**Background**

A small firm builds robot cells to order, each for a single customer who fills dry goods into bags. In each cell one robot lays out an empty pallet and then stacks bags on it, with no tool change between. The firm needs a gripper for the robot's wrist that does both jobs.

**Goals**

- Carry one filled bag of up to 50 kg, 400 to 450 mm wide, up to 700 mm long and 100 to 150 mm thick.
- Keep the bag in place while the robot accelerates it at 5 m/s² in any direction.
- Carry one empty pallet of up to 30 kg. The two edges that may be gripped lie 1000 or 1200 mm apart and are 44 mm thick. The openings below them run from 80 to 300 mm either side of the pallet's centre line.
- Handle 800 bags an hour.
- Change bag width or pallet size with hand tools.
- Drop neither bag nor pallet when air or power fails.

**Constraints**

- Robot face: ISO 9409-1-125-6-M10, with an 80 mm centring bore and a 10 mm dowel.
- Tool mass: at most 130 kg.
- Room: 1000 mm below the robot face, 2100 mm across the bag and 1050 mm along it, in every working position.
- Bags wait on a roller table. Free slots cross it under the bag, 25 mm wide, 100 mm deep and 70 mm apart.
- Supply: air at 6 bar through a 10 mm tube, and 24 V DC at up to 28 W.
- The robot's corrugated conduit, nominal size 23, pulls on the tool with up to 100 N.
- The hall is indoors and dusty.
- Volume: about 30 a year. This is a middle-priced product: cost matters, but less than reliable running.

---

**What the bag and pallet ask**

At 5 m/s² upward a 50 kg bag weighs 50 × 14.8 = 740 N, and sideways it pushes with 250 N. The pallet weighs 30 × 14.8 = 444 N. At 800 bags an hour a cycle lasts 4.5 s, most of which the robot needs.

**Carrying from below**

Suction cups leak on dusty bags and let go when the air stops. Two plates that squeeze the sides would need 740 / (2 × 0.3) = 1.2 kN each, which is hard on a soft bag. The slots in the roller table allow a third way: two rows of tines that swing in under the bag.

Each row has eight tines at the table's 70 mm pitch. A 16 mm tine leaves 4.5 mm a side in its slot. With the hold-down force below, a row carries 370 + 240 = 610 N, or 76 N a tine. At the tip, 210 mm from the upright leg, that gives 16 N m and 16,000 / 402 = 40 MPa. A 12 mm tine would bend about three times as far, and a 20 mm one would leave 2.5 mm a side.

Fixed side plates of 4 mm 5052 sheet keep the bag between the rows. A bar on each side presses it down with 240 N, from a 32 mm guided cylinder regulated to 3 bar. With friction of 0.3 at tines and bars, (490 + 480 + 480) × 0.3 = 435 N resists the 250 N.

**Driving the jaws across the middle**

Each row hangs from a 25 mm shaft, and the shafts stand 560 mm apart. With all load at the tips, 195 mm inward of the shaft, a jaw must hold 610 × 0.195 = 119 N m.

A 50 mm cylinder pushes 1178 N at 6 bar. It is 342 mm from pin to pin when shut, too long for the 230 mm wide carrier that holds the shaft. So each cylinder starts from a lug beyond the middle, under the top plate, and pushes a 200 mm crank. The two cross in planes 130 mm apart. With the jaws closed, their levers are 121 and 150 mm, which gives 143 N m left and 176 N m right. One cylinder with a link between the jaws would save a valve, but the link would need a new length at every bag width.

On the right shaft the crank causes 1178 × 189 × 429 / 618 = 155 N m of bending. At the keyway that is 155,000 / 1250 = 124 MPa, with up to 81 MPa of torsion if the jaw jams wide open, where the lever is 192 mm. Together they make √(124² + 3 × 81²) = 187 MPa, under C45's yield point of 305 MPa. Fatigue at the keyways, with the arms' load added, is still to be worked out. The shaft runs in sealed 6204 bearings. The rear one locates it and the front one floats.

**Changing the width**

Bag width changes only between runs, so a motor isn't worth its mass. Each carrier slides 25 mm in or out on two tongues in grooved guides. The lips of the side plates then stand 357 to 457 mm apart.

The jaw cylinder pushes the carrier outward. On the left side about 940 N reaches one guide, which has two M8 lock screws. At a friction of 0.15, counted on one face only, each must press with 470 / 0.15 = 3.1 kN. Their tips bear on a hard steel strip, not on aluminium. Cylinder lugs must move as far as their carriers, so both read on scales with 5 mm ticks.

**Pallet hooks that fold away**

The tips of the open tines stand only about 310 mm from the middle, so a pallet needs its own hooks. A frame on each carrier swings two hooks, 222 mm either side of the middle, into the pallet's openings. Their toes are 54 mm apart for the 44 mm edge. The closed tines clear the deck by at least 33 mm.

A 40 mm cylinder turns each frame with 754 × 0.17 = 128 N m at full closing. A screw stop sets the end of closing and leaves the pallet 1 to 2 mm a side. The two pallet sizes, with the carriers at their middle setting or farther out, need 9.7 to 26.1 degrees of closing. The stop covers 6 to 27. For bag work the frames fold out until their feet are about 80 mm above the underside of the tines.

**Hanging it from the wrist**

One 20 mm plate of 6061, H-shaped and 580 × 920 mm, carries everything. Four end covers hang from its arms and hold the guides. A welded adapter puts the robot face 181 mm above the plate, clear of the valves and the 104 mm high junction box. A turned ring joins the adapter to the robot's bolt circle.

**Making thirty a year**

This volume pays for no moulds or dies. Plates are cut by laser and then milled or drilled where they mate. Blocks are sawn or milled from bar, pins and hubs are turned, and tines are bent from bright bar.

Aluminium 6061 is used for the frame and carriers to save mass. Hook frames are welded S235; swing arms, cranks and hubs are S355. Hubs are reamed after welding, because welding shrinks the bore. Carrier and jaw shaft fit either side. Cylinders, bearings, clevises, valves and fittings are bought.

**Air that stays trapped**

Four bistable valves serve left jaw, right jaw, hooks and hold-downs, behind a soft-start and dump valve. Each port of the jaw and hook cylinders has a pilot-operated check valve, and so has the pressing port of each hold-down. When supply fails they shut: the pallet stays held, the tines stay under the bag, and the bars keep pressing. With slack bars only 490 × 0.3 = 147 N would keep a bag from sliding endways while the robot brakes, and at 5 m/s² the bag pushes with 250 N. A hold-down's valve is lifted by air from the cylinder's side port, which is under pressure only when the bar is to rise.

There are nine 3 W coils, but a bistable valve needs only one of its two at a time, so at most five are on: 15 W. Sensor and switches draw up to 0.2 A, another 5 W. The conduit ends in a clamp on a post, so tube and cable run slack to their sockets. Moving cylinders are fed by free loops.

**Assembly and service**

Adapter, top plate, covers and guides come first. Each jaw unit is built on its carrier, slid into the guides and locked. Jaw cylinders, valves, tubes and wires follow. A tine comes out after one screw. To reach the six robot screws, the width is set fully out and a long key passes up through notches in plate and adapter.

**Check against the brief**

- **50 kg bag at 5 m/s²:** to be tested. Jaw drive and tines pass on paper, with 143 N m against 119 and 40 MPa against 305; the shaft lacks its fatigue sum, and twist in the carriers needs a proof load. I estimate that the side plates give 1.4 mm under 490 N.
- **Bag sizes:** met. The widest lip gap is 457 mm, only 3.5 mm a side for a 450 mm bag, so a bulging bag will rub. The buyer has yet to say how far bags bulge; past 457 mm the carriers need more travel. The bars reach down to 84 mm above the tines. A 700 mm bag overhangs the 506 mm tine row.
- **Bag stays put:** to be tested, since 0.3 is an assumed friction.
- **Pallets:** both sizes fit; the load is to be tested. The toes reach only about 11 mm under the edge, and about 9 if the pallet sits to one side. The pallets' size tolerance, not yet known, decides whether the toes must be longer.
- **800 bags an hour:** to be tested. At 90 degrees/s and 300 mm/s, gripping and releasing take 1.7 s of the 4.5.
- **Resetting by hand:** met, with hexagon keys, a spanner and a small driver for the clamp screws of the hook switches. A lug set to another tick than its carrier spoils the jaw's travel, which the switches may not show, so the manual must have both scales compared.
- **Loss of air or power:** to be tested. The trapped air keeps the bars pressing, so 435 N remains against the bag's 250 N. The price is two more valves to buy and to bleed by hand. Leakage and sliding are still to be tested. If pressure falls before the load can be set down, jaw and hook cylinders need rod locks.
- **Robot face:** met, with an 80 mm spigot, a 10 mm dowel and six M10 screws on a 125 mm circle.
- **Mass:** to be weighed on the first tool. My sum of the pieces is about 112 kg, and with 3 kg allowed for tubes, wires and welds the tool is rated at 115 kg. Both are under 130, but a robot's load data must be taken from the weighed figure.
- **Room:** met, with about 907 of 1000 mm down, 1860 of 2100 across with hooks folded and width out, and 923 of 1050 along.
- **Table slots:** met. The tines sweep 64 mm below the bag, in slots 100 mm deep.
- **Supply:** met, at 6 bar and about 20 of the 28 W.
- **Conduit pull:** to be tested. The post sees only 12 MPa, but the plastic clamp's grip is unproven.
- **Dust:** to be tested. Bearings are sealed and the box is IP55.
- **Cost:** not costed; parts and hours must be priced before release.

The same sweep means that a bag drops at least 64 mm when released, and up to 150 + 64 = 214 mm beside a bag already laid. Whether the bags stand that is a question for the buyer; if not, the jaws need a flatter sweep. Each jaw has its own cylinder, so flow controls must match their speeds.

design.py (build123d, millimetres) builds the pieces and their assembly, and ends with product, the parts list, where each made piece names the folder of its shop programs. Its other words: bodies: what moves as one, the first standing still; joins: how the copies of a body hold; joints: a tree, each at 0 in the pose drawn; stops: copies that meet at the end of a range; loops: pins that close a linkage; cables: drawn only; order: each copy with the way it comes from, and how far; show: about six seconds of the product at work; stands: false if it is held, hung or bolted down; mounted: what a wall, door or bench holds; part_of: the larger machine; carries: the load of its use; yearly: how many are made in a year; spec: the ratings, loads, sizes and flows of such a product; drives: what moves each axis; tools: tool points with their payload; tolerances: datums, sizes and fits that matter, by piece. Part 1 of 4:

FILE: design.py
"""Air-driven tong gripper for a palletising robot: one 50 kg bag on two rows of tines, or an empty pallet on four hooks.

X runs across the bag, Y along it. Heights count from the jaw shafts. The right jaw unit is described; the left one is the
same unit turned half round, with its crank at another place on the shaft.
"""
import math
from functools import cache
from types import SimpleNamespace

from build123d import *


SHAFT_X, SHAFT_HEIGHT = 280, 446  # jaw shafts, from the middle and above the hooks' feet
STEEL_T = 12  # plate of arms, cranks and levers
LEAD = 0.5  # lead-in of seats and pins
SEAT = 1.5  # depth of the rebates and grooves that line up covers, guides and lugs

# Robot face, ISO 9409-1-125-6-M10
ROBOT_CIRCLE, ROBOT_SCREWS, ROBOT_TURN, ROBOT_SPIGOT, ROBOT_SPIGOT_H, ROBOT_DOWEL = 125, 6, 30, 80, 6, 10
# Interface ring and adapter
FLANGE_D, FLANGE_T, FLANGE_BORE, FLANGE_CIRCLE, FLANGE_SCREWS = 224, 10, 150, 194, 12
RING_T, RING_PILOT_H, RING_BORE, RING_PLAY = 16, 4, 50, 0.06
TUBE_D, TUBE_WALL, TUBE_L = 168, 3, 149
TUBE_GROOVE, TUBE_GROOVE_W, TUBE_SEAT = TUBE_D + 0.6, 4, 2  # centres the tube in foot and flange
FOOT_D, FOOT_T, FOOT_BORE, FOOT_CIRCLE, FOOT_SCREWS = 182, 10, 110, 135, 6
FOOT_DOWEL_CIRCLE, FOOT_DOWEL_TURN, ACCESS_W = 148, 15, 18
ADAPTER_DOWEL, ADAPTER_DOWEL_DEPTH, RING_DOWEL_DEPTH, DOWEL_L = 8, 10.5, 12, 20
DOWEL_SLOT = (11, 8.05)  # the foot's second dowel only clocks it

# Top plate
TOP_W, TOP_L, TOP_T, TOP_H = 580, 920, 20, 230
NOTCH_W, NOTCH_Y, NOTCH_R = 260, 290, 10
DECK = TOP_H + TOP_T
TOP_WINDOWS = [  # x0, x1, y0, y1; they save weight and pass the tubes
    (-260, -160, -420, -300), (165, 255, -420, -300), (-260, -160, 285, 420), (160, 260, 285, 420),
    (-250, -115, -95, -12), (-250, -115, 12, 100), (-250, -85, -228, -160), (150, 250, -225, -175),
    (-250, -100, 165, 255), (100, 250, 165, 255), (-70, 70, 135, 245), (125, 250, -100, -32), (125, 250, 32, 100), (-55, -15, -255, -150), (65, 120, -215, -125)]
WINDOW_R, VALVE_THREAD, DECK_THREAD = 12, 10, 12
CABLE_HOLE, CABLE_HOLE_D = (22, -200), 44

# End covers, guides and slide bars
COVER_X, COVER_W, COVER_LOW, COVER_T, COVER_PITCH = 210, 160, 50, 20, 60
COVER_HEIGHT = TOP_H + SEAT - COVER_LOW
COVER_POCKET, COVER_POCKET_UP, COVER_FLOOR = (140, 108), 101, 4
RATING_W, RATING_HEIGHT, RATING_T, RATING_UP = 112, 68, 1, 116
RIVET_W, RIVET_HEIGHT, RIVET_HOLE = 100, 56, 4.1
GUIDE_L, GUIDE_W, GUIDE_LOW, GUIDE_TOP = 200, 35, 45, 90
TONGUE_LOW, TONGUE_TOP, TONGUE_DEPTH, TONGUE_PLAY = 60, 80, 19, 0.2
TONGUE_MID = (TONGUE_LOW + TONGUE_TOP) / 2
GROOVE_DEPTH, END_PLAY, FLARE = 18, 0.5, 2
LINER_W, LINER_T = 20, 2  # acetal angle under and behind each tongue
GROOVE_LOW, GROOVE_BACK = TONGUE_LOW - TONGUE_PLAY - LINER_T, GUIDE_W - GROOVE_DEPTH
LOCK_PITCH, LOCK_Y, LOCK_SLOT_W, LOCK_SLOT_DEPTH = 90, 27, 9, 3  # y from the guide's back
STRIP_T, STRIP_PLAY = 4, 0.2  # hard floor of the lock screws' slot
WIDTH_TRAVEL = 25  # each side, in and out: the lips stand 357 to 457 apart
TICK_PITCH, TICK_W, TICK_L, TICK_DEPTH = 5, 1, (5, 8), 0.3  # width scales; the long tick is the middle setting
SLIDE_BAR_W, SLIDE_BAR_PITCH = 40, 90
GUIDE_BACK = TOP_L / 2 - COVER_T + SEAT
CARRIER_END = GUIDE_BACK - GROOVE_BACK - LINER_T - END_PLAY - TONGUE_DEPTH

# Carriers
CARRIER_IN, CARRIER_OUT, CARRIER_H, CARRIER_T = 122, 352, 35, 15
CARRIER_MID, CARRIER_TOP = (CARRIER_IN + CARRIER_OUT) / 2, CARRIER_H + CARRIER_T
CARRIER_WINDOWS = [(150, 216, 85, 285), (150, 216, 310, 368), (244, 326, 335, 368)]  # at either end
MIDDLE_WINDOW, CRANK_BAY, LEVER_NOTCH = (252, 306, -45, 45), (244, 100, 290), (332, -57, 57)  # bay and notch: from x, between two y
BUFFER_X, BUFFER_D, BUFFER_HEIGHT, BUFFER_STUD = 338, 20, 15, 10

# Bearing blocks and jaw shafts
BLOCK_W, BLOCK_T, BLOCK_Y = 90, 25, 309
LEG_X, LEG_W, LEG_T, LEG_END, LEG_PITCH = -12, 56, 19, -55, 30
LEG_SPACER = 20  # square bar between leg and side plate
LEG_LOW = LEG_END - LEG_SPACER
BLOCK_SCREW_X, BLOCK_DOWEL_X, BLOCK_DOWEL = 35, 20, 6  # one dowel, so that the block turns into line with the shaft
BEARING_BORE, BEARING_D, BEARING_W, BEARING_SPLIT = 20, 47, 14, 28.6  # 6204
CIRCLIP_T, CIRCLIP_GROOVE, CIRCLIP_SLOT = 1.75, 49.5, 1.85  # DIN 472
CIRCLIP_SPAN = BEARING_W + 0.1  # the rear bearing locates the shaft; the front one has no bore circlips, and floats
SHAFT_CLIP_T, SHAFT_CLIP_GROOVE, SHAFT_CLIP_SLOT = 1.2, 19, 1.3  # DIN 471
SHAFT_D, JOURNAL_D, JOURNAL_L = 25, BEARING_BORE + 0.01, 17.5
SHAFT_SHOULDER = BLOCK_Y - BEARING_W / 2
KEY_W, KEY_HEIGHT, KEY_SHAFT, KEY_HUB, KEYWAY_L = 8, 7, 4, 3.3, 40.2  # DIN 6885
HUB_D, HUB_L, HUB_SEAT, HUB_SCREW_Z = 48, 40, 38, 30
HUB_FLAT, FLAT_PLAY = 16.5, 0.1  # on the seat, opposite the keyway: clocks arm or crank
HUB_SCREW_WAYS, HUB_SCREW_L = [(0, 1), (1, 0)], 8  # one bears on the key, one sits in a spot in the shaft and places the hub
SPOT_D, SPOT_FLOOR = 6.1, 11
SHAFT_PLAY, SEAT_PLAY = 0.05, 0.4

# Jaws, described closed
JAW_OPEN, JAW_BEYOND = 28, 5  # as drawn, and on to the buffers
ARM_Y, ARM_BOSS, ARM_OUT, ARM_IN = 82, 28, 76, 54
ARM_SCREW_X, ARM_THREAD = (2, 30), 13
TINE_D, TINE_X, TINE_TOE, TINE_TIP, TINE_R, TINE_PITCH, TINES = 16, 15, -360, -195, 50, 70, 8
TINE_FLAT, TINE_FLAT_L, TINE_RUN_OUT, TINE_HOLE, TINE_CHAMFER = 1.5, 40, 5, 16.2, 1.5
BAR_W, BAR_T, BAR_L, BAR_OUT, BAR_TOP = 55, 20, 540, 42, -138
TINE_TOP, TINE_SCREW_Y = BAR_TOP - 1, BAR_TOP - BAR_T / 2
CRANK_R, CRANK_NOSE, CRANK_BUSH = 200, 17, 18
CRANK_NECK, CRANK_WINDOW = [(-16, 188, 10), (-3, 165, 8), (-ARM_BOSS, 124, 30)], [(-13, 49, 6), (13, 49, 6), (13, 152, 4), (4, 152, 4), (-13, 122, 6)]  # the neck clears the clevis

# Side plates
SIDE_T, SIDE_R, SIDE_L, SIDE_OUT, SIDE_IN = 4, 5, 660, 47, -51
SIDE_LEAN, SIDE_WEB, LIP_LEAN, LIP_L = 3, 192, 25, 36
SLOT_W, SLOT_FROM, SLOT_TO, SLOT_PITCH, SLOTS = 38, 65, 177, 100, 6
LIP_NOTCH_W, LIP_NOTCH_DEPTH, LIP_NOTCH_R = 26, 20, 10
GUSSET_IN, GUSSET_FROM, GUSSET_TO, GUSSET_TOE = 3, 97, 188, 8
RIB_DOWN, RIB_W, RIB_TAPER = 184, 25, 100  # behind the knee, from gusset to gusset

# Hold-downs
PRESS_X, PRESS_LOW, PRESS_STROKE = 194, -71, 150  # reaches to 84 above the tines
PRESS_BODY, PRESS_PLATE, PRESS_GAP = (48, 112, PRESS_STROKE + 37.5), (44, 110, 12), 10
PRESS_BORE, PRESS_ROD, PRESS_GUIDE, PRESS_GUIDE_Y = 32, 16, 20, 39
PRESS_BOLT_Y, PRESS_BOLT_H, PRESS_PORT_H = 22.5, (-12, 20), (5, -45)  # the upper port presses, the lower one raises
MOUNT_T, MOUNT_L, MOUNT_HEIGHT, MOUNT_SCREW_Y = 20, 100, 60, 38
MOUNT_X = PRESS_X + (PRESS_BODY[0] + MOUNT_T) / 2
PAD_X, PAD_W, PAD_HEIGHT, PAD_WALL, PAD_L, PAD_SCREW_Y = 185, 60, 25, 2, 296, 25
PAD_TOP = PRESS_LOW - PRESS_GAP - PRESS_PLATE[2]

# Pallet hooks, for a deck 1000 to 1200 across with an edge 44 thick (EN 13698-1); levers and hooks are described from the pivot, as drawn
PIVOT, HOOK_LEAN, HOOK_CLOSE, HOOK_FOLD = (523, -22), 28, 27, 35
CHEEK_T, CHEEK_Y, CHEEK_TOP, CHEEK_BACK = 8, 65, 177, 126
CHEEK_SCREW_X, CHEEK_THREAD = (180, 215, 245, 315), 12  # a key passes either side of the jaw shaft
CHEEK_DOWEL_X, CHEEK_DOWEL, CHEEK_DOWEL_L = (168, 340), 4, 16
CHEEK_SLOT, CHEEK_SLOT_DEPTH = (7, 4.05), 9  # the outer dowel places a cheek; the inner one, in this slot, only squares it
CHEEK_POST = [(212, CHEEK_BACK, 15), (197, CHEEK_TOP, 15), (153, CHEEK_TOP, 15)]
CHEEK_OUTLINE = [(160, CARRIER_TOP), (398, CARRIER_TOP, 20), (527, -58, 2), (555, -27, 2), (416, CHEEK_BACK, 10), *CHEEK_POST, (138, 125, 20), (138, 112, 8), (160, 78, 20)]
CHEEK_WINDOWS = [(178, 238, 72, 110), (252, 308, 72, 110), (322, 412, 70, 108)]
HOOK_TUBE, HOOK_WALL, HOOK_TUBE_X, HOOK_UP, HOOK_DOWN = (40, 80), 2, -3, 150, 197
HOOK_BAR_L, HOOK_T, HOOK_Y = 460, 8, 222
HOOK_THROAT = (150, -411)  # the toes stand 54 apart, to take that edge with room to spare
HOOK_EDGE = [(101, -251, 20), (129, -340, 3), (129, -346, 1), (119, -346, 2), (119, -357, 4), (140, -357, 2), (*HOOK_THROAT, 2), (136, -411, 3), (138, -424, 5),
             (177, -422, 10), (135, -234, 30)]
PALLET_W, PALLET_PLAY = 1200, 4  # what the closing stops are set to
# Closing stop of each hook: a screw on the cheek, that a dog on the arm meets at 6 to 27 degrees
STOP_R, STOP_WAY, STOP_SQUARE, STOP_LEAST, STOP_Y = 60, 149, 16, 6, 50.5
STOP_BLOCK, STOP_BLOCK_BACK, STOP_SCREW_L, STOP_TIP, STOP_NUT = (20, 19, 15), 15, 50, 6.8, 6.8
DOG_T, DOG_FACE, DOG_EDGE = 15, (44, 70), [(-60, 35, 4), (-32, 8, 4), (-19, 20, 3), (10, 20, 2), (10, 40, 2), (-18, 40, 3)]
LEVER_R, LEVER_LEAN, LEVER_TIP, LEVER_TIP_W, LEVER_TIP_SLOPE, LEVER_PIN = 180, 6, 22, 22, 15, 12
LEVER_EDGE = [(-92, 174, 4), (-104, 198, 4), (-122, 188, 6), (-58, 76, 5), (-32, 90, 5), (-50, 126, 6)]
PIVOT_PIN, PIVOT_BUSH, PIVOT_SLEEVE, PIVOT_BUSH_L, PIVOT_PLAY = 18, 20, 26, 17, 0.5
SLEEVE_L = 2 * (CHEEK_Y - CHEEK_T / 2 - PIVOT_PLAY - 1)
PIN_PLAY = 0.04  # pins in reamed holes and bushes
TRUNNION, TRUNNION_RING, TRUNNION_PIN = (175, 156), (63, 20), 16  # ISO 15552 MT4
TRUNNION_SEAT, TRUNNION_BOSS, TRUNNION_TIGHT = 22, 28, 0.06
TRUNNION_BOSS_L = CHEEK_Y - CHEEK_T / 2 - TRUNNION_RING[0] / 2 - PIVOT_PLAY
BALL_W, ROD_END_L, SPACER_D, SPACER_BORE = 16, 50, 16, 12.2
SPACER_L = (HOOK_TUBE[1] - BALL_W) / 2 - 0.3

# ISO 15552 cylinders
JAW_CYLINDER = SimpleNamespace(bore=50, stroke=100, side=65, body=206, cap=33, pitch=46.5, screw=8, collar=40, nose=26.8, rod=20, shoulder=37, thread=16, lead=1.5, thread_l=32, flats=17, nut=8, port_off=8)
HOOK_CYLINDER = SimpleNamespace(bore=40, stroke=180, side=54, body=285, cap=33, pitch=38, screw=6, collar=35, nose=21.3, rod=16, shoulder=30, thread=12, lead=1.25, thread_l=24, flats=13, nut=6, port_off=0)
SWITCH_W, SWITCH_HEIGHT = 5, 8
TRUNNION_BACK = 147  # from the hook cylinder's front face
REAR_CLEVIS_L, REAR_CLEVIS_W, REAR_CLEVIS_GAP, REAR_PIN = 27, 60, 32.4, 12  # ISO 15552 MP2
ROD_CLEVIS_L, ROD_CLEVIS_W, ROD_CLEVIS_GAP, ROD_PIN = 64, 32, 16, 16  # ISO 8140
EXTENSION_L, EXTENSION_FLATS, EXTENSION_THREAD, EXTENSION_RELIEF = 89, 24, 27, (13.5, 3)
LUG_T, LUG_NOSE, LUG_BUSH = 30, 13, 14
STOP_TUBE = 12  # in the left cylinder, so that both jaws run out into their cylinders' cushions
# Each jaw's drive: plane of the cylinder, its rear pivot (x, height), the crank's lean outward as drawn, the lug's top edge along x, and how its two elbows are swung
DRIVES = {"right": SimpleNamespace(way=1, y=-120, pivot=(-51, 90), lean=3, stroke=JAW_CYLINDER.stroke, extra=0, lug=(-140, -45), swings=(185, 135)),
          "left": SimpleNamespace(way=-1, y=-250, pivot=(69, 168), lean=32, stroke=JAW_CYLINDER.stroke - STOP_TUBE, extra=EXTENSION_L + JAW_CYLINDER.nut, lug=(56, 130), swings=(180, 200))}
LUG_SCREW_IN, LUG_THREAD = 14, 22
LUG_GROOVE_W, LUG_GROOVE_R = LUG_T + 0.1, 5

# Valves, manifold and junction box
G14, G18, G14_CORE = (13.157, 1.337), (9.728, 0.907), 11.8  # ISO 228 pipe threads: diameter, pitch
VALVE_BODY, VALVE_PILOT, VALVE_COIL, VALVE_OUTLET, VALVE_EXHAUST, VALVE_HOLE = (67, 35, 27), 36, 32, 11.25, 19.5, (11, -13)
VALVES = {"right jaw": (-116, -262, 0), "left jaw": (180, -140, 180), "hooks": (-180, 140, 0), "hold-downs": (180, 140, 0)}  # x, y, turn
PORT_H, PORT_DEPTH = VALVE_BODY[2] / 2, 10
MANIFOLD, MANIFOLD_AT, MANIFOLD_PORTS, MANIFOLD_SWITCH = (120, 40, 30), (190, 0), (-45, -10), 25
MANIFOLD_SCREWS, GALLERY_L = [(-28, 14), (45, -14)], 95
DUMP_AT, DUMP_BODY, DUMP_PORT_H, DUMP_COIL, DUMP_PITCH, DUMP_EXHAUST_Y = (-180, 0), (48, 66, 46), 30, (40, 30, 26), 32, 16  # soft-start and dump valve
SENSOR_AT, SENSOR_D, SENSOR_L, SENSOR_NOSE, SENSOR_NUT = (0, 268), 18, 65, 8, 4  # looks down on the pallet's deck
POST_AT, POST, POST_PITCH, POST_THREAD = (-98, 60), (12, 50, 150), 30, 18  # carries the clamp for the robot's conduit
CLAMP_UP, CLAMP_D, CLAMP_BORE, CLAMP_W, CLAMP_BASE, CLAMP_PITCH = 138, 40, 28.5, 22, (6, 20), 35  # corrugated conduit NW 23
BOX_AT, BOX, BOX_WALL, LID_T = (180, -330), (208, 120, 82), 3, 22
MEMBRANE_D, MEMBRANE_PITCH, MEMBRANE_UP = 50, 58, 31
GLANDS, GLAND_L = [(-22, 54), (25, 24)], 32  # y and height on the box's left wall
BOX_SCREWS = [(-34, -18), (90, -18), (-34, 46), (82, 46)]
TERMINALS, TERMINAL_WAYS, TERMINALS_AT, SOCKET_AT = (110, 36, 30), 22, (28, -18), (58, 56)

PITCH = {4: 0.7, 5: 0.8, 6: 1, 8: 1.25, 10: 1.5, 12: 1.75}
CORE = {4: 3.3, 5: 4.2, 6: 5, 8: 6.8, 10: 8.5, 12: 10.2, 16: 14.5}
M8_DEPTH = 18  # blind threads in aluminium
CLEAR = {4: 4.5, 5: 5.5, 6: 6.6, 8: 9, 10: 11, 12: 13.5}
CAP_HEAD = {4: (7, 3), 5: (8.5, 4), 6: (10, 5), 8: (13, 6), 10: (16, 8), 12: (18, 10)}  # ISO 4762: head, key
SINK_D, BORE_D, BORE_DEPTH = 24, 14, 9  # countersink for M12 DIN 965, counterbore for M8
UP, DOWN = (Align.CENTER, Align.CENTER, Align.MIN), (Align.CENTER, Align.CENTER, Align.MAX)


def turned(x, y, angle):
    c, s = math.cos(math.radians(angle)), math.sin(math.radians(angle))
    return x * c - y * s, x * s + y * c


def step(point, length, angle):
    return tuple(a + b for a, b in zip(point, turned(length, 0, angle)))


def circle_of(diameter, count, start):
    return [turned(diameter / 2, 0, start + 360 * k / count) for k in range(count)]


def row(pitch, count):
    return [(k - (count - 1) / 2) * pitch for k in range(count)]


def facing(point, normal):
    """A place whose z points out of the face."""
    return Plane(origin=point, z_dir=normal).location


def outline(*corners):
    """A sketch through corners (x, y) or (x, y, radius)."""
    points = [c[:2] for c in corners]
    area = sum(a[0] * b[1] - a[1] * b[0] for a, b in zip(points, points[1:] + points[:1]))
    with BuildSketch() as sketch:
        Polygon(*(points if area > 0 else points[::-1]), align=None)
        for x, y, *radius in corners:
            if radius:
                fillet(sketch.vertices().sort_by_distance((x, y, 0))[0], radius[0])
    return sketch.sketch


def window(x0, x1, y0, y1, radius=WINDOW_R):
    with Locations(((x0 + x1) / 2, (y0 + y1) / 2)):
        RectangleRounded(x1 - x0, y1 - y0, radius, mode=Mode.SUBTRACT)


def ticks(x, y):
    """A width scale about x, its ticks running from y toward -y: (x, y of the middle, length)."""
    lengths = {dx: TICK_L[dx == 0] for dx in row(TICK_PITCH, 2 * WIDTH_TRAVEL // TICK_PITCH + 1)}
    return [(x + dx, y - length / 2, length) for dx, length in lengths.items()]


def tick_slots(scale):
    for x, y, length in scale:
        with Locations((x, y)):
            SlotOverall(length, TICK_W, rotation=90)


def blind_hole(d, depth):
    Cylinder(d / 2, depth, align=DOWN, mode=Mode.SUBTRACT)


def tapped_hole(d, depth, pitch=None):
    """A blind thread, drilled three pitches deeper."""
    blind_hole(d, depth)
    blind_hole(CORE[d], depth + 3 * (pitch or PITCH[d]))


def dowel_hole(d, depth):
    """Reamed, in a hole drilled a little deeper."""
    blind_hole(d, depth)
    blind_hole(d - 0.2, depth + 0.5)


def revolved(*profile):
    """A round body about Z from its half section (radius, z)."""
    with BuildPart() as part:
        revolve(Plane.XZ * outline(*profile), axis=Axis.Z)
    return part.part


def round_edges(part, radius):
    return part.edges().filter_by(GeomType.CIRCLE).filter_by(lambda e: abs(e.radius - radius) < 1e-3)


# ---------------------------------------------------------------- adapter

ROBOT_HOLES, ROBOT_DOWEL_AT = circle_of(ROBOT_CIRCLE, ROBOT_SCREWS, ROBOT_TURN), (ROBOT_CIRCLE / 2, 0)
FLANGE_HOLES, FLANGE_DOWEL_AT = circle_of(FLANGE_CIRCLE, FLANGE_SCREWS, 15), (-FLANGE_CIRCLE / 2, 0)
FOOT_HOLES, FOOT_DOWELS = circle_of(FOOT_CIRCLE, FOOT_SCREWS, 0), circle_of(FOOT_DOWEL_CIRCLE, 2, FOOT_DOWEL_TURN)
FLANGE_H = DECK + FOOT_T + TUBE_L - 2 * TUBE_SEAT
RING_H = FLANGE_H + FLANGE_T


def adapter_bore():
    """Through foot and top plate, with a notch under each robot screw for the screw and its key."""
    Circle(FOOT_BORE / 2, mode=Mode.SUBTRACT)
    with PolarLocations(ROBOT_CIRCLE / 4, ROBOT_SCREWS, ROBOT_TURN):
        SlotCenterToCenter(ROBOT_CIRCLE / 2, ACCESS_W, mode=Mode.SUBTRACT)


def tube_groove():
    Circle(TUBE_GROOVE / 2)
    Circle(TUBE_GROOVE / 2 - TUBE_GROOVE_W, mode=Mode.SUBTRACT)


@cache
def make_interface_ring():
    with BuildPart() as ring:
        Cylinder(FLANGE_D / 2, RING_T, align=UP)
        Cylinder((ROBOT_SPIGOT - RING_PLAY / 2) / 2, RING_T + ROBOT_SPIGOT_H, align=UP)
        Cylinder((FLANGE_BORE - RING_PLAY) / 2, RING_PILOT_H, align=DOWN)
        ends = ring.edges().filter_by(GeomType.CIRCLE).group_by(Axis.Z)
        chamfer(ends[0] + ends[-1] + round_edges(ring, FLANGE_D / 2), LEAD)
        Hole(RING_BORE / 2)
        with Locations(*ROBOT_HOLES):
            Hole(CLEAR[10] / 2)
        with Locations(*FLANGE_HOLES):
            Hole(10 / 2)
        with Locations((*ROBOT_DOWEL_AT, RING_T)):
            dowel_hole(ROBOT_DOWEL, RING_DOWEL_DEPTH)
        with Locations(facing((*FLANGE_DOWEL_AT, 0), (0, 0, -1))):
            dowel_hole(ADAPTER_DOWEL, ADAPTER_DOWEL_DEPTH)
    return ring.part


@cache
def make_adapter_flange():
    with BuildPart() as flange:
        Cylinder(FLANGE_D / 2, FLANGE_T, align=UP)
        Hole(FLANGE_BORE / 2)
        chamfer(round_edges(flange, FLANGE_BORE / 2).sort_by(Axis.Z)[-1], 2 * LEAD)
        with Locations(*FLANGE_HOLES):
            Hole(CLEAR[10] / 2)
        with Locations(FLANGE_DOWEL_AT):
            Hole(ADAPTER_DOWEL / 2)
        with BuildSketch():
            tube_groove()
        extrude(amount=TUBE_SEAT, mode=Mode.SUBTRACT)
    return flange.part


@cache
def make_adapter_tube():
    with BuildPart() as tube:
        Cylinder(TUBE_D / 2, TUBE_L, align=UP)
        Hole(TUBE_D / 2 - TUBE_WALL)
    return tube.part


@cache
def make_adapter_foot():
    with BuildPart() as foot:
        with BuildSketch():
            Circle(FOOT_D / 2)
            adapter_bore()
        extrude(amount=FOOT_T)
        with BuildSketch(Plane.XY.offset(FOOT_T)):
            tube_groove()
        extrude(amount=-TUBE_SEAT, mode=Mode.SUBTRACT)
        with Locations(*FOOT_HOLES):
            Hole(10 / 2)
        with Locations(*FOOT_DOWELS):
            Hole(ADAPTER_DOWEL / 2)
    return foot.part


# ---------------------------------------------------------------- frame

COVER_ROW, COVER_SCREW_UP = row(COVER_PITCH, 3), TONGUE_MID - COVER_LOW
COVER_SCREWS = [(sx * COVER_X + x, sy * (TOP_L - COVER_T) / 2) for sx in (1, -1) for sy in (-1, 1) for x in COVER_ROW]
VALVE_SCREWS = [(x + dx, y + dy) for x, y, turn in VALVES.values() for dx, dy in (turned(s * VALVE_HOLE[0], VALVE_HOLE[1], turn) for s in (-1, 1))]
DUMP_SCREWS = [(x, 0) for x in row(DUMP_PITCH, 2)]
DECK_SCREWS = [(at[0] + x, at[1] + y) for at, holes in ((BOX_AT, BOX_SCREWS), (MANIFOLD_AT, MANIFOLD_SCREWS), (DUMP_AT, DUMP_SCREWS)) for x, y in holes]
POST_SCREWS = [(POST_AT[0], POST_AT[1] + y) for y in row(POST_PITCH, 2)]
SENSOR_HOLE = SENSOR_D + 0.5
RIVETS = [(x, RATING_UP + y) for x in row(RIVET_W, 2) for y in row(RIVET_HEIGHT, 2)]


def lug_screws(drive):
    return [drive.lug[0] + LUG_SCREW_IN, drive.lug[1] - LUG_SCREW_IN]


# A lug follows its carrier when the width is reset: it runs in a groove, its screws in a slot, and its end reads on a scale
LUG_SLOTS = [(sum(d.lug) / 2, d.y, lug_screws(d)[1] - lug_screws(d)[0] + 2 * WIDTH_TRAVEL + 10) for d in DRIVES.values()]  # x, y, length
LUG_GROOVES = [(sum(d.lug) / 2, d.y, d.lug[1] - d.lug[0] + 2 * (WIDTH_TRAVEL + LUG_GROOVE_R + 1)) for d in DRIVES.values()]
LUG_TICKS = [tick for d in DRIVES.values() for tick in ticks(d.lug[0], d.y - LUG_GROOVE_W / 2 - 1)]


@cache
def make_top_plate():
    half = [(TOP_W / 2, -TOP_L / 2, 1), (TOP_W / 2, TOP_L / 2, 1), (NOTCH_W / 2, TOP_L / 2, 1), (NOTCH_W / 2, NOTCH_Y, NOTCH_R), (-NOTCH_W / 2, NOTCH_Y, NOTCH_R), (-NOTCH_W / 2, TOP_L / 2, 1)]
    with BuildPart() as plate:
        with BuildSketch():
            add(outline(*half, *[(-x, -y, r) for x, y, r in half]))
            for sizes in TOP_WINDOWS:
                window(*sizes)
            adapter_bore()
            with Locations(CABLE_HOLE):
                Circle(CABLE_HOLE_D / 2, mode=Mode.SUBTRACT)
            for x, y, length in LUG_SLOTS:
                with Locations((x, y)):
                    SlotOverall(length, CLEAR[10], mode=Mode.SUBTRACT)
        extrude(amount=TOP_T)
        with BuildSketch():
            with GridLocations(0, TOP_L - COVER_T, 1, 2):  # rebates for the covers
                Rectangle(TOP_W, COVER_T)
            for x, y, length in LUG_GROOVES:
                with Locations((x, y)):
                    RectangleRounded(length, LUG_GROOVE_W, LUG_GROOVE_R)
        extrude(amount=SEAT, mode=Mode.SUBTRACT)
        with BuildSketch():
            tick_slots(LUG_TICKS)
        extrude(amount=TICK_DEPTH, mode=Mode.SUBTRACT)
        with Locations((0, 0, TOP_T)):
            with Locations(*COVER_SCREWS):
                CounterBoreHole(CLEAR[8] / 2, BORE_D / 2, BORE_DEPTH)
            for places, d in ((FOOT_HOLES, CLEAR[10]), (POST_SCREWS, CLEAR[6]), ([SENSOR_AT], SENSOR_HOLE)):
                with Locations(*places):
                    Hole(d / 2)
            with Locations(FOOT_DOWELS[0]):
                dowel_hole(ADAPTER_DOWEL, ADAPTER_DOWEL_DEPTH)
            with Locations(*VALVE_SCREWS):
                tapped_hole(4, VALVE_THREAD)
            with Locations(*DECK_SCREWS):
                tapped_hole(5, DECK_THREAD)
        with BuildSketch(Plane.XY.offset(TOP_T)):
            with Locations(FOOT_DOWELS[1]):
                SlotOverall(*DOWEL_SLOT, rotation=FOOT_DOWEL_TURN)
        extrude(amount=-ADAPTER_DOWEL_DEPTH, mode=Mode.SUBTRACT)
    return plate.part


def end_cover(rivets):
    with BuildPart() as cover:
        Box(COVER_W, COVER_HEIGHT, COVER_T, align=(Align.CENTER, Align.MIN, Align.MAX))
        chamfer(cover.faces().sort_by(Axis.Z)[-1].edges(), 2 * LEAD)
        with BuildSketch(Plane.XY.offset(-COVER_T)):
            with Locations((0, COVER_POCKET_UP)):
                RectangleRounded(*COVER_POCKET, WINDOW_R)
        extrude(amount=COVER_T - COVER_FLOOR, mode=Mode.SUBTRACT)
        with Locations((0, 0, -COVER_T)):  # rebate for the guide
            Box(COVER_W, GUIDE_TOP - COVER_LOW, SEAT, align=(Align.CENTER, Align.MIN, Align.MIN), mode=Mode.SUBTRACT)
        with Locations(*[(x, COVER_SCREW_UP) for x in COVER_ROW]):
            CounterSinkHole(CLEAR[12] / 2, SINK_D / 2, counter_sink_angle=90)
        with Locations(*[facing((x, COVER_HEIGHT, -COVER_T / 2), (0, 1, 0)) for x in COVER_ROW]):
            tapped_hole(8, M8_DEPTH)
        for at in rivets:
            with Locations(at):
                Hole(RIVET_HOLE / 2)
    return cover.part


@cache
def make_end_cover():
    return end_cover([])


@cache
def make_rated_cover():
    return end_cover(RIVETS)


@cache
def make_rating_plate():
    with BuildPart() as plate:
        with BuildSketch():
            with Locations((0, RATING_UP)):
                RectangleRounded(RATING_W, RATING_HEIGHT, 2)
            with Locations(*RIVETS):
                Circle(RIVET_HOLE / 2 + 0.05, mode=Mode.SUBTRACT)
        extrude(amount=RATING_T)
    return plate.part


@cache
def make_guide():
    with BuildPart() as guide:
        with Locations((0, 0, GUIDE_LOW)):
            Box(GUIDE_L, GUIDE_W, GUIDE_TOP - GUIDE_LOW, align=(Align.CENTER, Align.MIN, Align.MIN))
        with Locations((0, GUIDE_W, TONGUE_TOP)):
            Box(GUIDE_L, GROOVE_DEPTH, TONGUE_TOP - GROOVE_LOW, align=(Align.CENTER, Align.MAX, Align.MAX), mode=Mode.SUBTRACT)
        chamfer(guide.edges().filter_by(Axis.X).group_by(Axis.Y)[-1].sort_by(Axis.Z)[1:3], LEAD)
        with BuildSketch(Plane.XZ.offset(-GROOVE_BACK)):  # both mouths of the groove are flared
            with Locations(*[(x, z) for x in row(GUIDE_L, 2) for z in (GROOVE_LOW, TONGUE_TOP)]):
                RegularPolygon(FLARE, 4)
        extrude(amount=-GROOVE_DEPTH, mode=Mode.SUBTRACT)
        with Locations(*[facing((x, 0, TONGUE_MID), (0, -1, 0)) for x in COVER_ROW]):
            blind_hole(12, GUIDE_W)
        with Locations(*[facing((x, LOCK_Y, GUIDE_LOW), (0, 0, -1)) for x in row(LOCK_PITCH, 2)]):
            blind_hole(8, GROOVE_LOW - GUIDE_LOW)
    return guide.part


@cache
def make_guide_liner():
    """The slackened unit slides on it; the lock screws pass through it and keep it in its guide."""
    with BuildPart() as liner:
        with BuildSketch(Plane.YZ):
            Rectangle(LINER_W, LINER_T, align=Align.MIN)
            Rectangle(LINER_T, LINER_W, align=Align.MIN)
        extrude(amount=GUIDE_L / 2, both=True)
        with Locations(*[(x, LOCK_Y - GROOVE_BACK) for x in row(LOCK_PITCH, 2)]):
            Hole(CLEAR[8] / 2)
    return liner.part


SLIDE_BAR_L, SLIDE_BAR_FOOT = CARRIER_OUT - CARRIER_IN, SLIDE_BAR_W - TONGUE_DEPTH
LOCK_SLOT_X, LOCK_SLOT_Y = COVER_X - CARRIER_MID, CARRIER_END - GUIDE_BACK + LOCK_Y
LOCK_SLOT_L = LOCK_PITCH + 2 * WIDTH_TRAVEL + 8  # its ends stop the lock screws
BAR_TICKS = ticks(LOCK_SLOT_X + GUIDE_L / 2, TONGUE_TOP - 2)  # read at the guide's outer end


@cache
def make_lock_strip():
    """Takes the lock screws' tips, and spreads their thrust over the tongue."""
    with BuildPart() as strip:
        with BuildSketch():
            SlotOverall(LOCK_SLOT_L - STRIP_PLAY, LOCK_SLOT_W - STRIP_PLAY)
        extrude(amount=STRIP_T)
    return strip.part


@cache
def make_front_slide_bar():
    tip = Plane.XZ.offset(TONGUE_DEPTH)
    with BuildPart() as bar:
        with Locations((0, -TONGUE_DEPTH, CARRIER_TOP)):
            Box(SLIDE_BAR_L, SLIDE_BAR_W, TONGUE_TOP - CARRIER_TOP, align=(Align.CENTER, Align.MIN, Align.MIN))
            Box(SLIDE_BAR_L, TONGUE_DEPTH, TONGUE_LOW - CARRIER_TOP, align=(Align.CENTER, Align.MIN, Align.MIN), mode=Mode.SUBTRACT)
        chamfer(bar.edges().filter_by(Axis.Z).group_by(Axis.Y)[0].sort_by(Axis.X)[0], FLARE)
        with BuildSketch(tip):  # the tongue's inner end leads into the guide
            with Locations(*[(-SLIDE_BAR_L / 2, z) for z in (TONGUE_LOW, TONGUE_TOP)]):
                RegularPolygon(FLARE, 4)
        extrude(amount=-TONGUE_DEPTH, mode=Mode.SUBTRACT)
        with BuildSketch(tip):
            tick_slots(BAR_TICKS)
        extrude(amount=-TICK_DEPTH, mode=Mode.SUBTRACT)
        with BuildSketch(Plane.XY.offset(TONGUE_LOW)):
            with Locations((LOCK_SLOT_X, LOCK_SLOT_Y)):
                SlotOverall(LOCK_SLOT_L, LOCK_SLOT_W)
        extrude(amount=LOCK_SLOT_DEPTH + STRIP_T, mode=Mode.SUBTRACT)
        with Locations(*[(x, SLIDE_BAR_FOOT / 2, TONGUE_TOP) for x in row(SLIDE_BAR_PITCH, 3)]):
            CounterBoreHole(CLEAR[8] / 2, BORE_D / 2, BORE_DEPTH)
    return bar.part


@cache
def make_rear_slide_bar():
    with BuildPart() as bar:
        add(mirror(make_front_slide_bar(), Plane.XZ, mode=Mode.PRIVATE))
    return bar.part


def lug(drive):
    """Hangs from the top plate and carries a jaw cylinder's rear pivot."""
    height, (x0, x1) = TOP_H + SEAT - drive.pivot[1], (x - drive.pivot[0] for x in drive.lug)
    if drive.way > 0:  # leans back from the rising cylinder
        edge = [(x1, height), (x0, height), (x0, height - 28, 20), (-6, -LUG_NOSE - 3, 6), (LUG_NOSE + 5, -LUG_NOSE - 3, LUG_NOSE), (-10, 62, 40), (x1, height - 28, 40)]
    else:
        edge = [(x1, height), (x0, height), (x0, -LUG_NOSE, LUG_NOSE), (LUG_NOSE, -LUG_NOSE, LUG_NOSE - 2), (x1, height - 28, 20)]
    with BuildPart() as part:
        extrude(outline(*edge), amount=LUG_T / 2, both=True)
        Hole(LUG_BUSH / 2)
        chamfer(round_edges(part, LUG_BUSH / 2), LEAD)
        with Locations(*[facing((x - drive.pivot[0], height, 0), (0, 1, 0)) for x in lug_screws(drive)]):
            tapped_hole(10, LUG_THREAD)
    return part.part


@cache
def make_long_lug():
    return lug(DRIVES["right"])


@cache
def make_short_lug():
    return lug(DRIVES["left"])


@cache
def make_manifold():
    length, width, height = MANIFOLD
    with BuildPart() as block:
        Box(*MANIFOLD, align=UP)
        with Locations(facing((-length / 2, 0, PORT_H), (-1, 0, 0))):
            blind_hole(G14_CORE, GALLERY_L)
            blind_hole(G14[0], PORT_DEPTH)
        with Locations(*[facing((x, side * width / 2, PORT_H), (0, side, 0)) for x in MANIFOLD_PORTS for side in (-1, 1)]):
            blind_hole(G14_CORE, width / 2)
            blind_hole(G14[0], PORT_DEPTH)
        with Locations((MANIFOLD_SWITCH, 0, height)):
            blind_hole(G14_CORE, height - PORT_H)
            blind_hole(G14[0], PORT_DEPTH)
        with Locations(*MANIFOLD_SCREWS):
            Hole(CLEAR[5] / 2)
    return block.part


@cache
def make_conduit_post():
    """Takes the pull and twist of the robot's conduit, so that tube and cable reach their sockets slack."""
    with BuildPart() as post:
        Box(*POST, align=UP)
        with Locations(*[facing((0, y, 0), (0, 0, -1)) for y in row(POST_PITCH, 2)]):
            tapped_hole(6, POST_THREAD)
        with Locations(*[facing((-POST[0] / 2, y, CLAMP_UP), (-1, 0, 0)) for y in row(CLAMP_PITCH, 2)]):
            blind_hole(5, POST[0])
    return post.part


# ---------------------------------------------------------------- carrier, bearings and side plate

BLOCK_SCREWS = [(SHAFT_X + x, y) for y in (-BLOCK_Y, BLOCK_Y) for x in (-BLOCK_SCREW_X, BLOCK_SCREW_X)]
BLOCK_DOWELS = [(SHAFT_X + BLOCK_DOWEL_X, y) for y in (-BLOCK_Y, BLOCK_Y)]
SLIDE_BAR_SCREWS = [(CARRIER_MID + x, side * (CARRIER_END - SLIDE_BAR_FOOT / 2)) for side in (-1, 1) for x in row(SLIDE_BAR_PITCH, 3)]
CHEEK_SCREWS = [(x, y) for y in (-CHEEK_Y, CHEEK_Y) for x in CHEEK_SCREW_X]
CHEEK_SLOTS, CHEEK_DOWELS = ([(x, y) for y in (-CHEEK_Y, CHEEK_Y)] for x in CHEEK_DOWEL_X)
MOUNT_SCREWS = [(MOUNT_X, y) for y in (-MOUNT_SCREW_Y, MOUNT_SCREW_Y)]
BUFFERS = [(BUFFER_X, y) for y in (-ARM_Y, ARM_Y)]
LEG_SCREW_X = [LEG_X + x for x in row(LEG_PITCH, 2)]
BLOCK_DOWEL_DEPTH = 10


@cache
def make_carrier():
    bay_x, near, far = CRANK_BAY  # one for either crank, so that one carrier serves either side
    slots = [corner for x, y0, y1 in ((bay_x, -far, -near), LEVER_NOTCH, CRANK_BAY) for corner in ((CARRIER_OUT, y0, 3), (x, y0, WINDOW_R), (x, y1, WINDOW_R), (CARRIER_OUT, y1, 3))]
    with BuildPart() as plate:
        with BuildSketch():
            add(outline((CARRIER_IN, CARRIER_END, 1), (CARRIER_IN, -CARRIER_END, 1), (CARRIER_OUT, -CARRIER_END, 1), *slots, (CARRIER_OUT, CARRIER_END, 1)))
            window(*MIDDLE_WINDOW)
            for x0, x1, y0, y1 in CARRIER_WINDOWS:
                window(x0, x1, y0, y1)
                window(x0, x1, -y1, -y0)
            with Locations((PRESS_X, 0)):  # the hold-down cylinder passes through
                RectangleRounded(PRESS_BODY[0] + 4, PRESS_BODY[1] + 4, 4, mode=Mode.SUBTRACT)
        extrude(amount=CARRIER_T)
        for places, d in ((BLOCK_SCREWS + MOUNT_SCREWS, CLEAR[8]), (CHEEK_SCREWS, CLEAR[5]), (BLOCK_DOWELS, BLOCK_DOWEL), (CHEEK_DOWELS, CHEEK_DOWEL), (SLIDE_BAR_SCREWS, 8), (BUFFERS, 6)):
            with Locations(*places):
                Hole(d / 2)
        with BuildSketch(Plane.XY.offset(CARRIER_T)):
            with Locations(*CHEEK_SLOTS):
                SlotOverall(*CHEEK_SLOT)
        extrude(amount=-CHEEK_SLOT_DEPTH, mode=Mode.SUBTRACT)
    return plate.part


@cache
def make_bearing_block():
    x0, x1 = LEG_X - LEG_W / 2, LEG_X + LEG_W / 2
    with BuildPart() as block:
        Box(BLOCK_W, 2 * CARRIER_H, BLOCK_T)
        extrude(outline((x0, -CARRIER_H), (x0, LEG_END), (x1, LEG_END), (x1, -CARRIER_H)), amount=LEG_T / 2, both=True)
        Hole(BEARING_D / 2)
        chamfer(round_edges(block, BEARING_D / 2), LEAD)
        with Locations(*[(0, 0, z) for z in row(CIRCLIP_SPAN + CIRCLIP_SLOT, 2)]):
            Cylinder(CIRCLIP_GROOVE / 2, CIRCLIP_SLOT, mode=Mode.SUBTRACT)
        with Locations(*[facing((x, CARRIER_H, 0), (0, 1, 0)) for x in (-BLOCK_SCREW_X, BLOCK_SCREW_X)]):
            tapped_hole(8, M8_DEPTH)
        with Locations(facing((BLOCK_DOWEL_X, CARRIER_H, 0), (0, 1, 0))):
            dowel_hole(BLOCK_DOWEL, BLOCK_DOWEL_DEPTH)
        with Locations(*[facing((x, LEG_END, 0), (0, -1, 0)) for x in LEG_SCREW_X]):
            tapped_hole(8, M8_DEPTH)
    return block.part


@cache
def make_leg_spacer():
    with BuildPart() as spacer:
        Box(LEG_W, LEG_SPACER, LEG_SPACER, align=UP)
        with GridLocations(LEG_PITCH, 0, 2, 1):
            Hole(CLEAR[8] / 2)
    return spacer.part


# The side plate's face toward the bag: from the flange's corner down the web, then down the lip
WEB_WAY, LIP_WAY = -90 - SIDE_LEAN, -90 - LIP_LEAN
SIDE_CORNER = (SIDE_IN, LEG_LOW)
SIDE_KNEE = step(SIDE_CORNER, SIDE_WEB, WEB_WAY)
SIDE_TIP = step(SIDE_KNEE, LIP_L, LIP_WAY)


def web_back(down):
    return step(step(SIDE_CORNER, down, WEB_WAY), SIDE_T, WEB_WAY + 90)


SIDE_CORNER_BACK = web_back(SIDE_T * math.tan(math.radians(90 - SIDE_LEAN) / 2))


@cache
def make_side_plate():
    knee_back = web_back(SIDE_WEB + SIDE_T * math.tan(math.radians(LIP_LEAN - SIDE_LEAN) / 2))
    section = outline((SIDE_OUT, LEG_LOW), (*SIDE_CORNER, SIDE_R + SIDE_T), (*SIDE_KNEE, SIDE_R), SIDE_TIP, step(SIDE_TIP, SIDE_T, LIP_WAY + 90),
                      (*knee_back, SIDE_R + SIDE_T), (*SIDE_CORNER_BACK, SIDE_R), (SIDE_OUT, LEG_LOW - SIDE_T))
    with BuildPart() as plate:
        extrude(section, amount=SIDE_L / 2, both=True)
        with BuildSketch(Plane((*SIDE_CORNER, 0), x_dir=(*turned(1, 0, WEB_WAY), 0), z_dir=(*turned(1, 0, WEB_WAY + 90), 0))):
            with Locations(*[((SLOT_FROM + SLOT_TO) / 2, z) for z in row(SLOT_PITCH, SLOTS)]):
                RectangleRounded(SLOT_TO - SLOT_FROM, SLOT_W, WINDOW_R)
        extrude(amount=2 * SIDE_T, both=True, mode=Mode.SUBTRACT)
        with BuildSketch(Plane((*SIDE_TIP, 0), x_dir=(*turned(1, 0, LIP_WAY), 0), z_dir=(*turned(1, 0, LIP_WAY + 90), 0))):
            with Locations(*[(0, z) for z in row(TINE_PITCH, TINES)]):
                RectangleRounded(2 * LIP_NOTCH_DEPTH, LIP_NOTCH_W, LIP_NOTCH_R)
        extrude(amount=2 * SIDE_T, both=True, mode=Mode.SUBTRACT)
        with Locations(*[facing((x, LEG_LOW, z), (0, 1, 0)) for x in LEG_SCREW_X for z in (-BLOCK_Y, BLOCK_Y)]):
            blind_hole(CLEAR[8], SIDE_T)
    return plate.part


@cache
def make_gusset():
    under, tip = LEG_LOW - SIDE_T, web_back(GUSSET_TO)
    with BuildPart() as gusset:
        extrude(outline((GUSSET_IN, under), web_back(GUSSET_FROM), tip, step(tip, GUSSET_TOE, WEB_WAY + 90), (SIDE_OUT, under - 2), (SIDE_OUT, under)), amount=SIDE_T / 2, both=True)
    return gusset.part


@cache
def make_side_rib():
    """Stands on the side plate's back, and brings the bag's thrust to the gussets."""
    half = SIDE_L / 2 - SIDE_T
    with BuildPart() as rib:
        extrude(outline((0, -half), (GUSSET_TOE, -half), (RIB_W, RIB_TAPER - half), (RIB_W, half - RIB_TAPER), (GUSSET_TOE, half), (0, half)), amount=SIDE_T / 2, both=True)
    return rib.part


# ---------------------------------------------------------------- jaw

CENTRE_D, CENTRE_DEPTH = 6, 3
# Hubs along the shaft: the arms', then either side's crank, so that one shaft serves either side
HUB_PLACES = [Pos(0, 0, ARM_Y + STEEL_T / 2) * Rot(0, 180, 0), Pos(0, 0, -ARM_Y - STEEL_T / 2), *[Pos(0, 0, -d.way * d.y - STEEL_T / 2) for d in DRIVES.values()]]
KEYWAYS = [(hub * Pos(0, 0, HUB_L / 2)).position.Z for hub in HUB_PLACES]
SPOTS = [hub * facing((SHAFT_D / 2, 0, HUB_SCREW_Z), (1, 0, 0)) for hub in HUB_PLACES]


@cache
def make_jaw_shaft():
    end, clip = SHAFT_SHOULDER + JOURNAL_L, SHAFT_SHOULDER + BEARING_W
    groove = [(JOURNAL_D / 2, clip + SHAFT_CLIP_SLOT), (SHAFT_CLIP_GROOVE / 2, clip + SHAFT_CLIP_SLOT), (SHAFT_CLIP_GROOVE / 2, clip), (JOURNAL_D / 2, clip)]
    half = [(0, end - CENTRE_DEPTH), (CENTRE_D / 2, end), (JOURNAL_D / 2 - LEAD, end), (JOURNAL_D / 2, end - LEAD), *groove, (JOURNAL_D / 2, SHAFT_SHOULDER),
            ((SHAFT_D - SHAFT_PLAY) / 2 - LEAD, SHAFT_SHOULDER), ((SHAFT_D - SHAFT_PLAY) / 2, SHAFT_SHOULDER - LEAD)]
    with BuildPart() as shaft:
        add(revolved(*half, *[(r, -z) for r, z in half[::-1]]))
        with BuildSketch(Plane.XZ.offset(KEY_SHAFT - SHAFT_D / 2)):
            with Locations(*[(0, z) for z in KEYWAYS]):
                SlotOverall(KEYWAY_L, KEY_W, rotation=90)
        extrude(amount=-KEY_HEIGHT, mode=Mode.SUBTRACT)
        with Locations(*SPOTS):
            blind_hole(SPOT_D, SHAFT_D / 2 - SPOT_FLOOR)
    return shaft.part


@cache
def make_hub():
    with BuildPart() as hub:
        add(revolved((SHAFT_D / 2 + LEAD, 0), (HUB_SEAT / 2 - LEAD, 0), (HUB_SEAT / 2, LEAD), (HUB_SEAT / 2, STEEL_T), (HUB_D / 2, STEEL_T), (HUB_D / 2, HUB_L - LEAD),
                     (HUB_D / 2 - LEAD, HUB_L), (SHAFT_D / 2 + LEAD, HUB_L), (SHAFT_D / 2, HUB_L - LEAD), (SHAFT_D / 2, LEAD)))
        Box(KEY_W, SHAFT_D / 2 + KEY_HUB, HUB_L, align=(Align.CENTER, Align.MIN, Align.MIN), mode=Mode.SUBTRACT)
        with Locations((0, -HUB_FLAT)):
            Box(HUB_SEAT, HUB_SEAT, STEEL_T, align=(Align.CENTER, Align.MAX, Align.MIN), mode=Mode.SUBTRACT)
        with Locations(*[facing((x * HUB_D / 2, y * HUB_D / 2, HUB_SCREW_Z), (x, y, 0)) for x, y in HUB_SCREW_WAYS]):
            blind_hole(6, HUB_D / 2)
    return hub.part


def hub_hole(turn):
    """Takes a hub one way only, with its keyway turned so far from the y axis."""
    with BuildSketch() as hole:
        Circle((HUB_SEAT + SEAT_PLAY) / 2)
        with Locations(turned(0, -HUB_FLAT - FLAT_PLAY, turn)):
            Rectangle(HUB_SEAT, HUB_SEAT, rotation=turn, align=(Align.CENTER, Align.MAX), mode=Mode.SUBTRACT)
    return hole.sketch


ARM_HEEL = BAR_OUT - BAR_W + 3


@cache
def make_swing_arm():
    """Reaches round the side plate's flange; its back meets the buffer when the jaw is wide open."""
    back = [turned(x, CARRIER_H - BUFFER_HEIGHT, -JAW_OPEN - JAW_BEYOND) for x in (0, ARM_OUT)]
    with BuildPart() as arm:
        with BuildSketch():
            add(outline(back[0], (-18, -18), (ARM_IN, -58, 12), (ARM_IN, -96, 16), (ARM_HEEL, -112, 5), (ARM_HEEL, BAR_TOP), (ARM_OUT - 4, BAR_TOP, 10), (*back[1], 12)))
            Circle(ARM_BOSS)
            add(hub_hole(0), mode=Mode.SUBTRACT)
        extrude(amount=STEEL_T / 2, both=True)
        with Locations(*[facing((x, BAR_TOP, 0), (0, -1, 0)) for x in ARM_SCREW_X]):
            tapped_hole(8, ARM_THREAD)
    return arm.part


def crank(drive):
    with BuildPart() as plate:
        with BuildSketch():
            add(outline((ARM_BOSS, 0), (ARM_BOSS, CRANK_R + 2, 4), (0, CRANK_R + CRANK_NOSE + 5, 14), (-CRANK_NOSE, CRANK_R + 8, 14), *CRANK_NECK, (-ARM_BOSS, 0)))
            Circle(ARM_BOSS)
            add(hub_hole(JAW_OPEN + drive.lean), mode=Mode.SUBTRACT)
            add(outline(*CRANK_WINDOW), mode=Mode.SUBTRACT)
        extrude(amount=STEEL_T / 2, both=True)
        with Locations((0, CRANK_R)):
            Hole(CRANK_BUSH / 2)
        chamfer(round_edges(plate, CRANK_BUSH / 2).sort_by(Axis.Z)[-1], LEAD)
    return plate.part


@cache
def make_right_crank():
    return crank(DRIVES["right"])


@cache
def make_left_crank():
    return crank(DRIVES["left"])


@cache
def make_tine_bar():
    with BuildPart() as bar:
        with Locations((BAR_OUT, BAR_TOP)):
            Box(BAR_W, BAR_T, BAR_L, align=(Align.MAX, Align.MAX, Align.CENTER))
        with Locations(*[facing((TINE_X, BAR_TOP, z), (0, 1, 0)) for z in row(TINE_PITCH, TINES)]):
            blind_hole(TINE_HOLE, BAR_T)
        with Locations(*[facing((x, BAR_TOP, z), (0, 1, 0)) for x in ARM_SCREW_X for z in (-ARM_Y, ARM_Y)]):
            blind_hole(CLEAR[8], BAR_T)
        with Locations(*[facing((BAR_OUT, TINE_SCREW_Y, z), (1, 0, 0)) for z in row(TINE_PITCH, TINES)]):
            blind_hole(8, BAR_OUT - TINE_X)
    return bar.part


TINE_FLAT_X, TINE_FLAT_TOP = TINE_X + TINE_D / 2 - TINE_FLAT, TINE_SCREW_Y + 3.5

@cache
def make_tine():
    with BuildPart() as tine:
        with BuildLine():
            FilletPolyline((TINE_X, TINE_TOP), (TINE_X, TINE_TOE), (TINE_TIP, TINE_TOE), radius=TINE_R)
        with BuildSketch(Plane((TINE_X, TINE_TOP, 0), z_dir=(0, -1, 0))):
            Circle(TINE_D / 2)
        sweep()
        chamfer([edge for end in tine.faces().filter_by(GeomType.PLANE) for edge in end.edges()], TINE_CHAMFER)
        with BuildSketch():  # the lock screw bears on this flat, under its run-out, and clocks the toe
            with Locations((TINE_FLAT_X + TINE_RUN_OUT, TINE_FLAT_TOP - TINE_FLAT_L / 2)):
                SlotCenterToCenter(TINE_FLAT_L, 2 * TINE_RUN_OUT, rotation=90)
        extrude(amount=TINE_D / 2, both=True, mode=Mode.SUBTRACT)
    return tine.part


@cache
def make_rod_extension():
    c, (neck, neck_l) = JAW_CYLINDER, EXTENSION_RELIEF
    with BuildPart() as rod:
        with BuildSketch():
            RegularPolygon(EXTENSION_FLATS / 2, 6, major_radius=False)
        extrude(amount=EXTENSION_L)
        add(revolved((0, EXTENSION_L), (neck / 2, EXTENSION_L), (neck / 2, EXTENSION_L + neck_l), (c.thread / 2, EXTENSION_L + neck_l),
                     (c.thread / 2, EXTENSION_L + c.thread_l - 1), (c.thread / 2 - 1, EXTENSION_L + c.thread_l), (0, EXTENSION_L + c.thread_l)))
        with Locations(facing((0, 0, 0), (0, 0, -1))):
            tapped_hole(c.thread, EXTENSION_THREAD, c.lead)
    return rod.part


# ---------------------------------------------------------------- hold-down

PRESS_BOLTS = [(y, h) for y in (-PRESS_BOLT_Y, PRESS_BOLT_Y) for h in PRESS_BOLT_H]
PAD_ACCESS = 16


@cache
def make_hold_down_mount():
    with BuildPart() as mount:
        with Locations((0, 0, CARRIER_H)):
            Box(MOUNT_T, MOUNT_L, MOUNT_HEIGHT, align=DOWN)
        with Locations(*[facing((-MOUNT_T / 2, y, h), (-1, 0, 0)) for y, h in PRESS_BOLTS]):
            blind_hole(6, MOUNT_T)
        with Locations(*[(0, y, CARRIER_H) for _, y in MOUNT_SCREWS]):
            tapped_hole(8, M8_DEPTH)
    return mount.part


@cache
def make_hold_down_bar():
    with BuildPart() as bar:
        with BuildSketch():
            RectangleRounded(PAD_W, PAD_HEIGHT, 2 * PAD_WALL)
            RectangleRounded(PAD_W - 2 * PAD_WALL, PAD_HEIGHT - 2 * PAD_WALL, PAD_WALL, mode=Mode.SUBTRACT)
        extrude(amount=PAD_L / 2, both=True)
        for side, d in ((1, CLEAR[8]), (-1, PAD_ACCESS)):
            with Locations(*[facing((PRESS_X - PAD_X, side * PAD_HEIGHT / 2, z), (0, side, 0)) for z in (-PAD_SCREW_Y, PAD_SCREW_Y)]):
                blind_hole(d, PAD_WALL)
    return bar.part


@cache
def make_bar_cap():
    with BuildPart() as cap:
        with BuildSketch():
            RectangleRounded(PAD_W, PAD_HEIGHT, 2 * PAD_WALL)
        extrude(amount=PAD_WALL / 2, both=True)
    return cap.part


# ---------------------------------------------------------------- pallet hook

LEVER_HOLE = turned(0, LEVER_R, LEVER_LEAN)
LEVER_END = step(LEVER_HOLE, LEVER_TIP, LEVER_TIP_SLOPE)
# How far a hook closes until its throat stands at the pallet's edge
HOOK_SET = math.degrees(math.atan2(HOOK_THROAT[0], -HOOK_THROAT[1]) - math.asin(((PALLET_W + PALLET_PLAY) / 2 - PIVOT[0]) / math.hypot(*HOOK_THROAT)))


def stop_tip(closed):
    """Where along its axis the stop screw's tip meets the dog of a hook that is closed so far."""
    return max((STOP_R + x) * math.tan(math.radians(closed - STOP_SQUARE)) for x in row(STOP_TIP, 2))
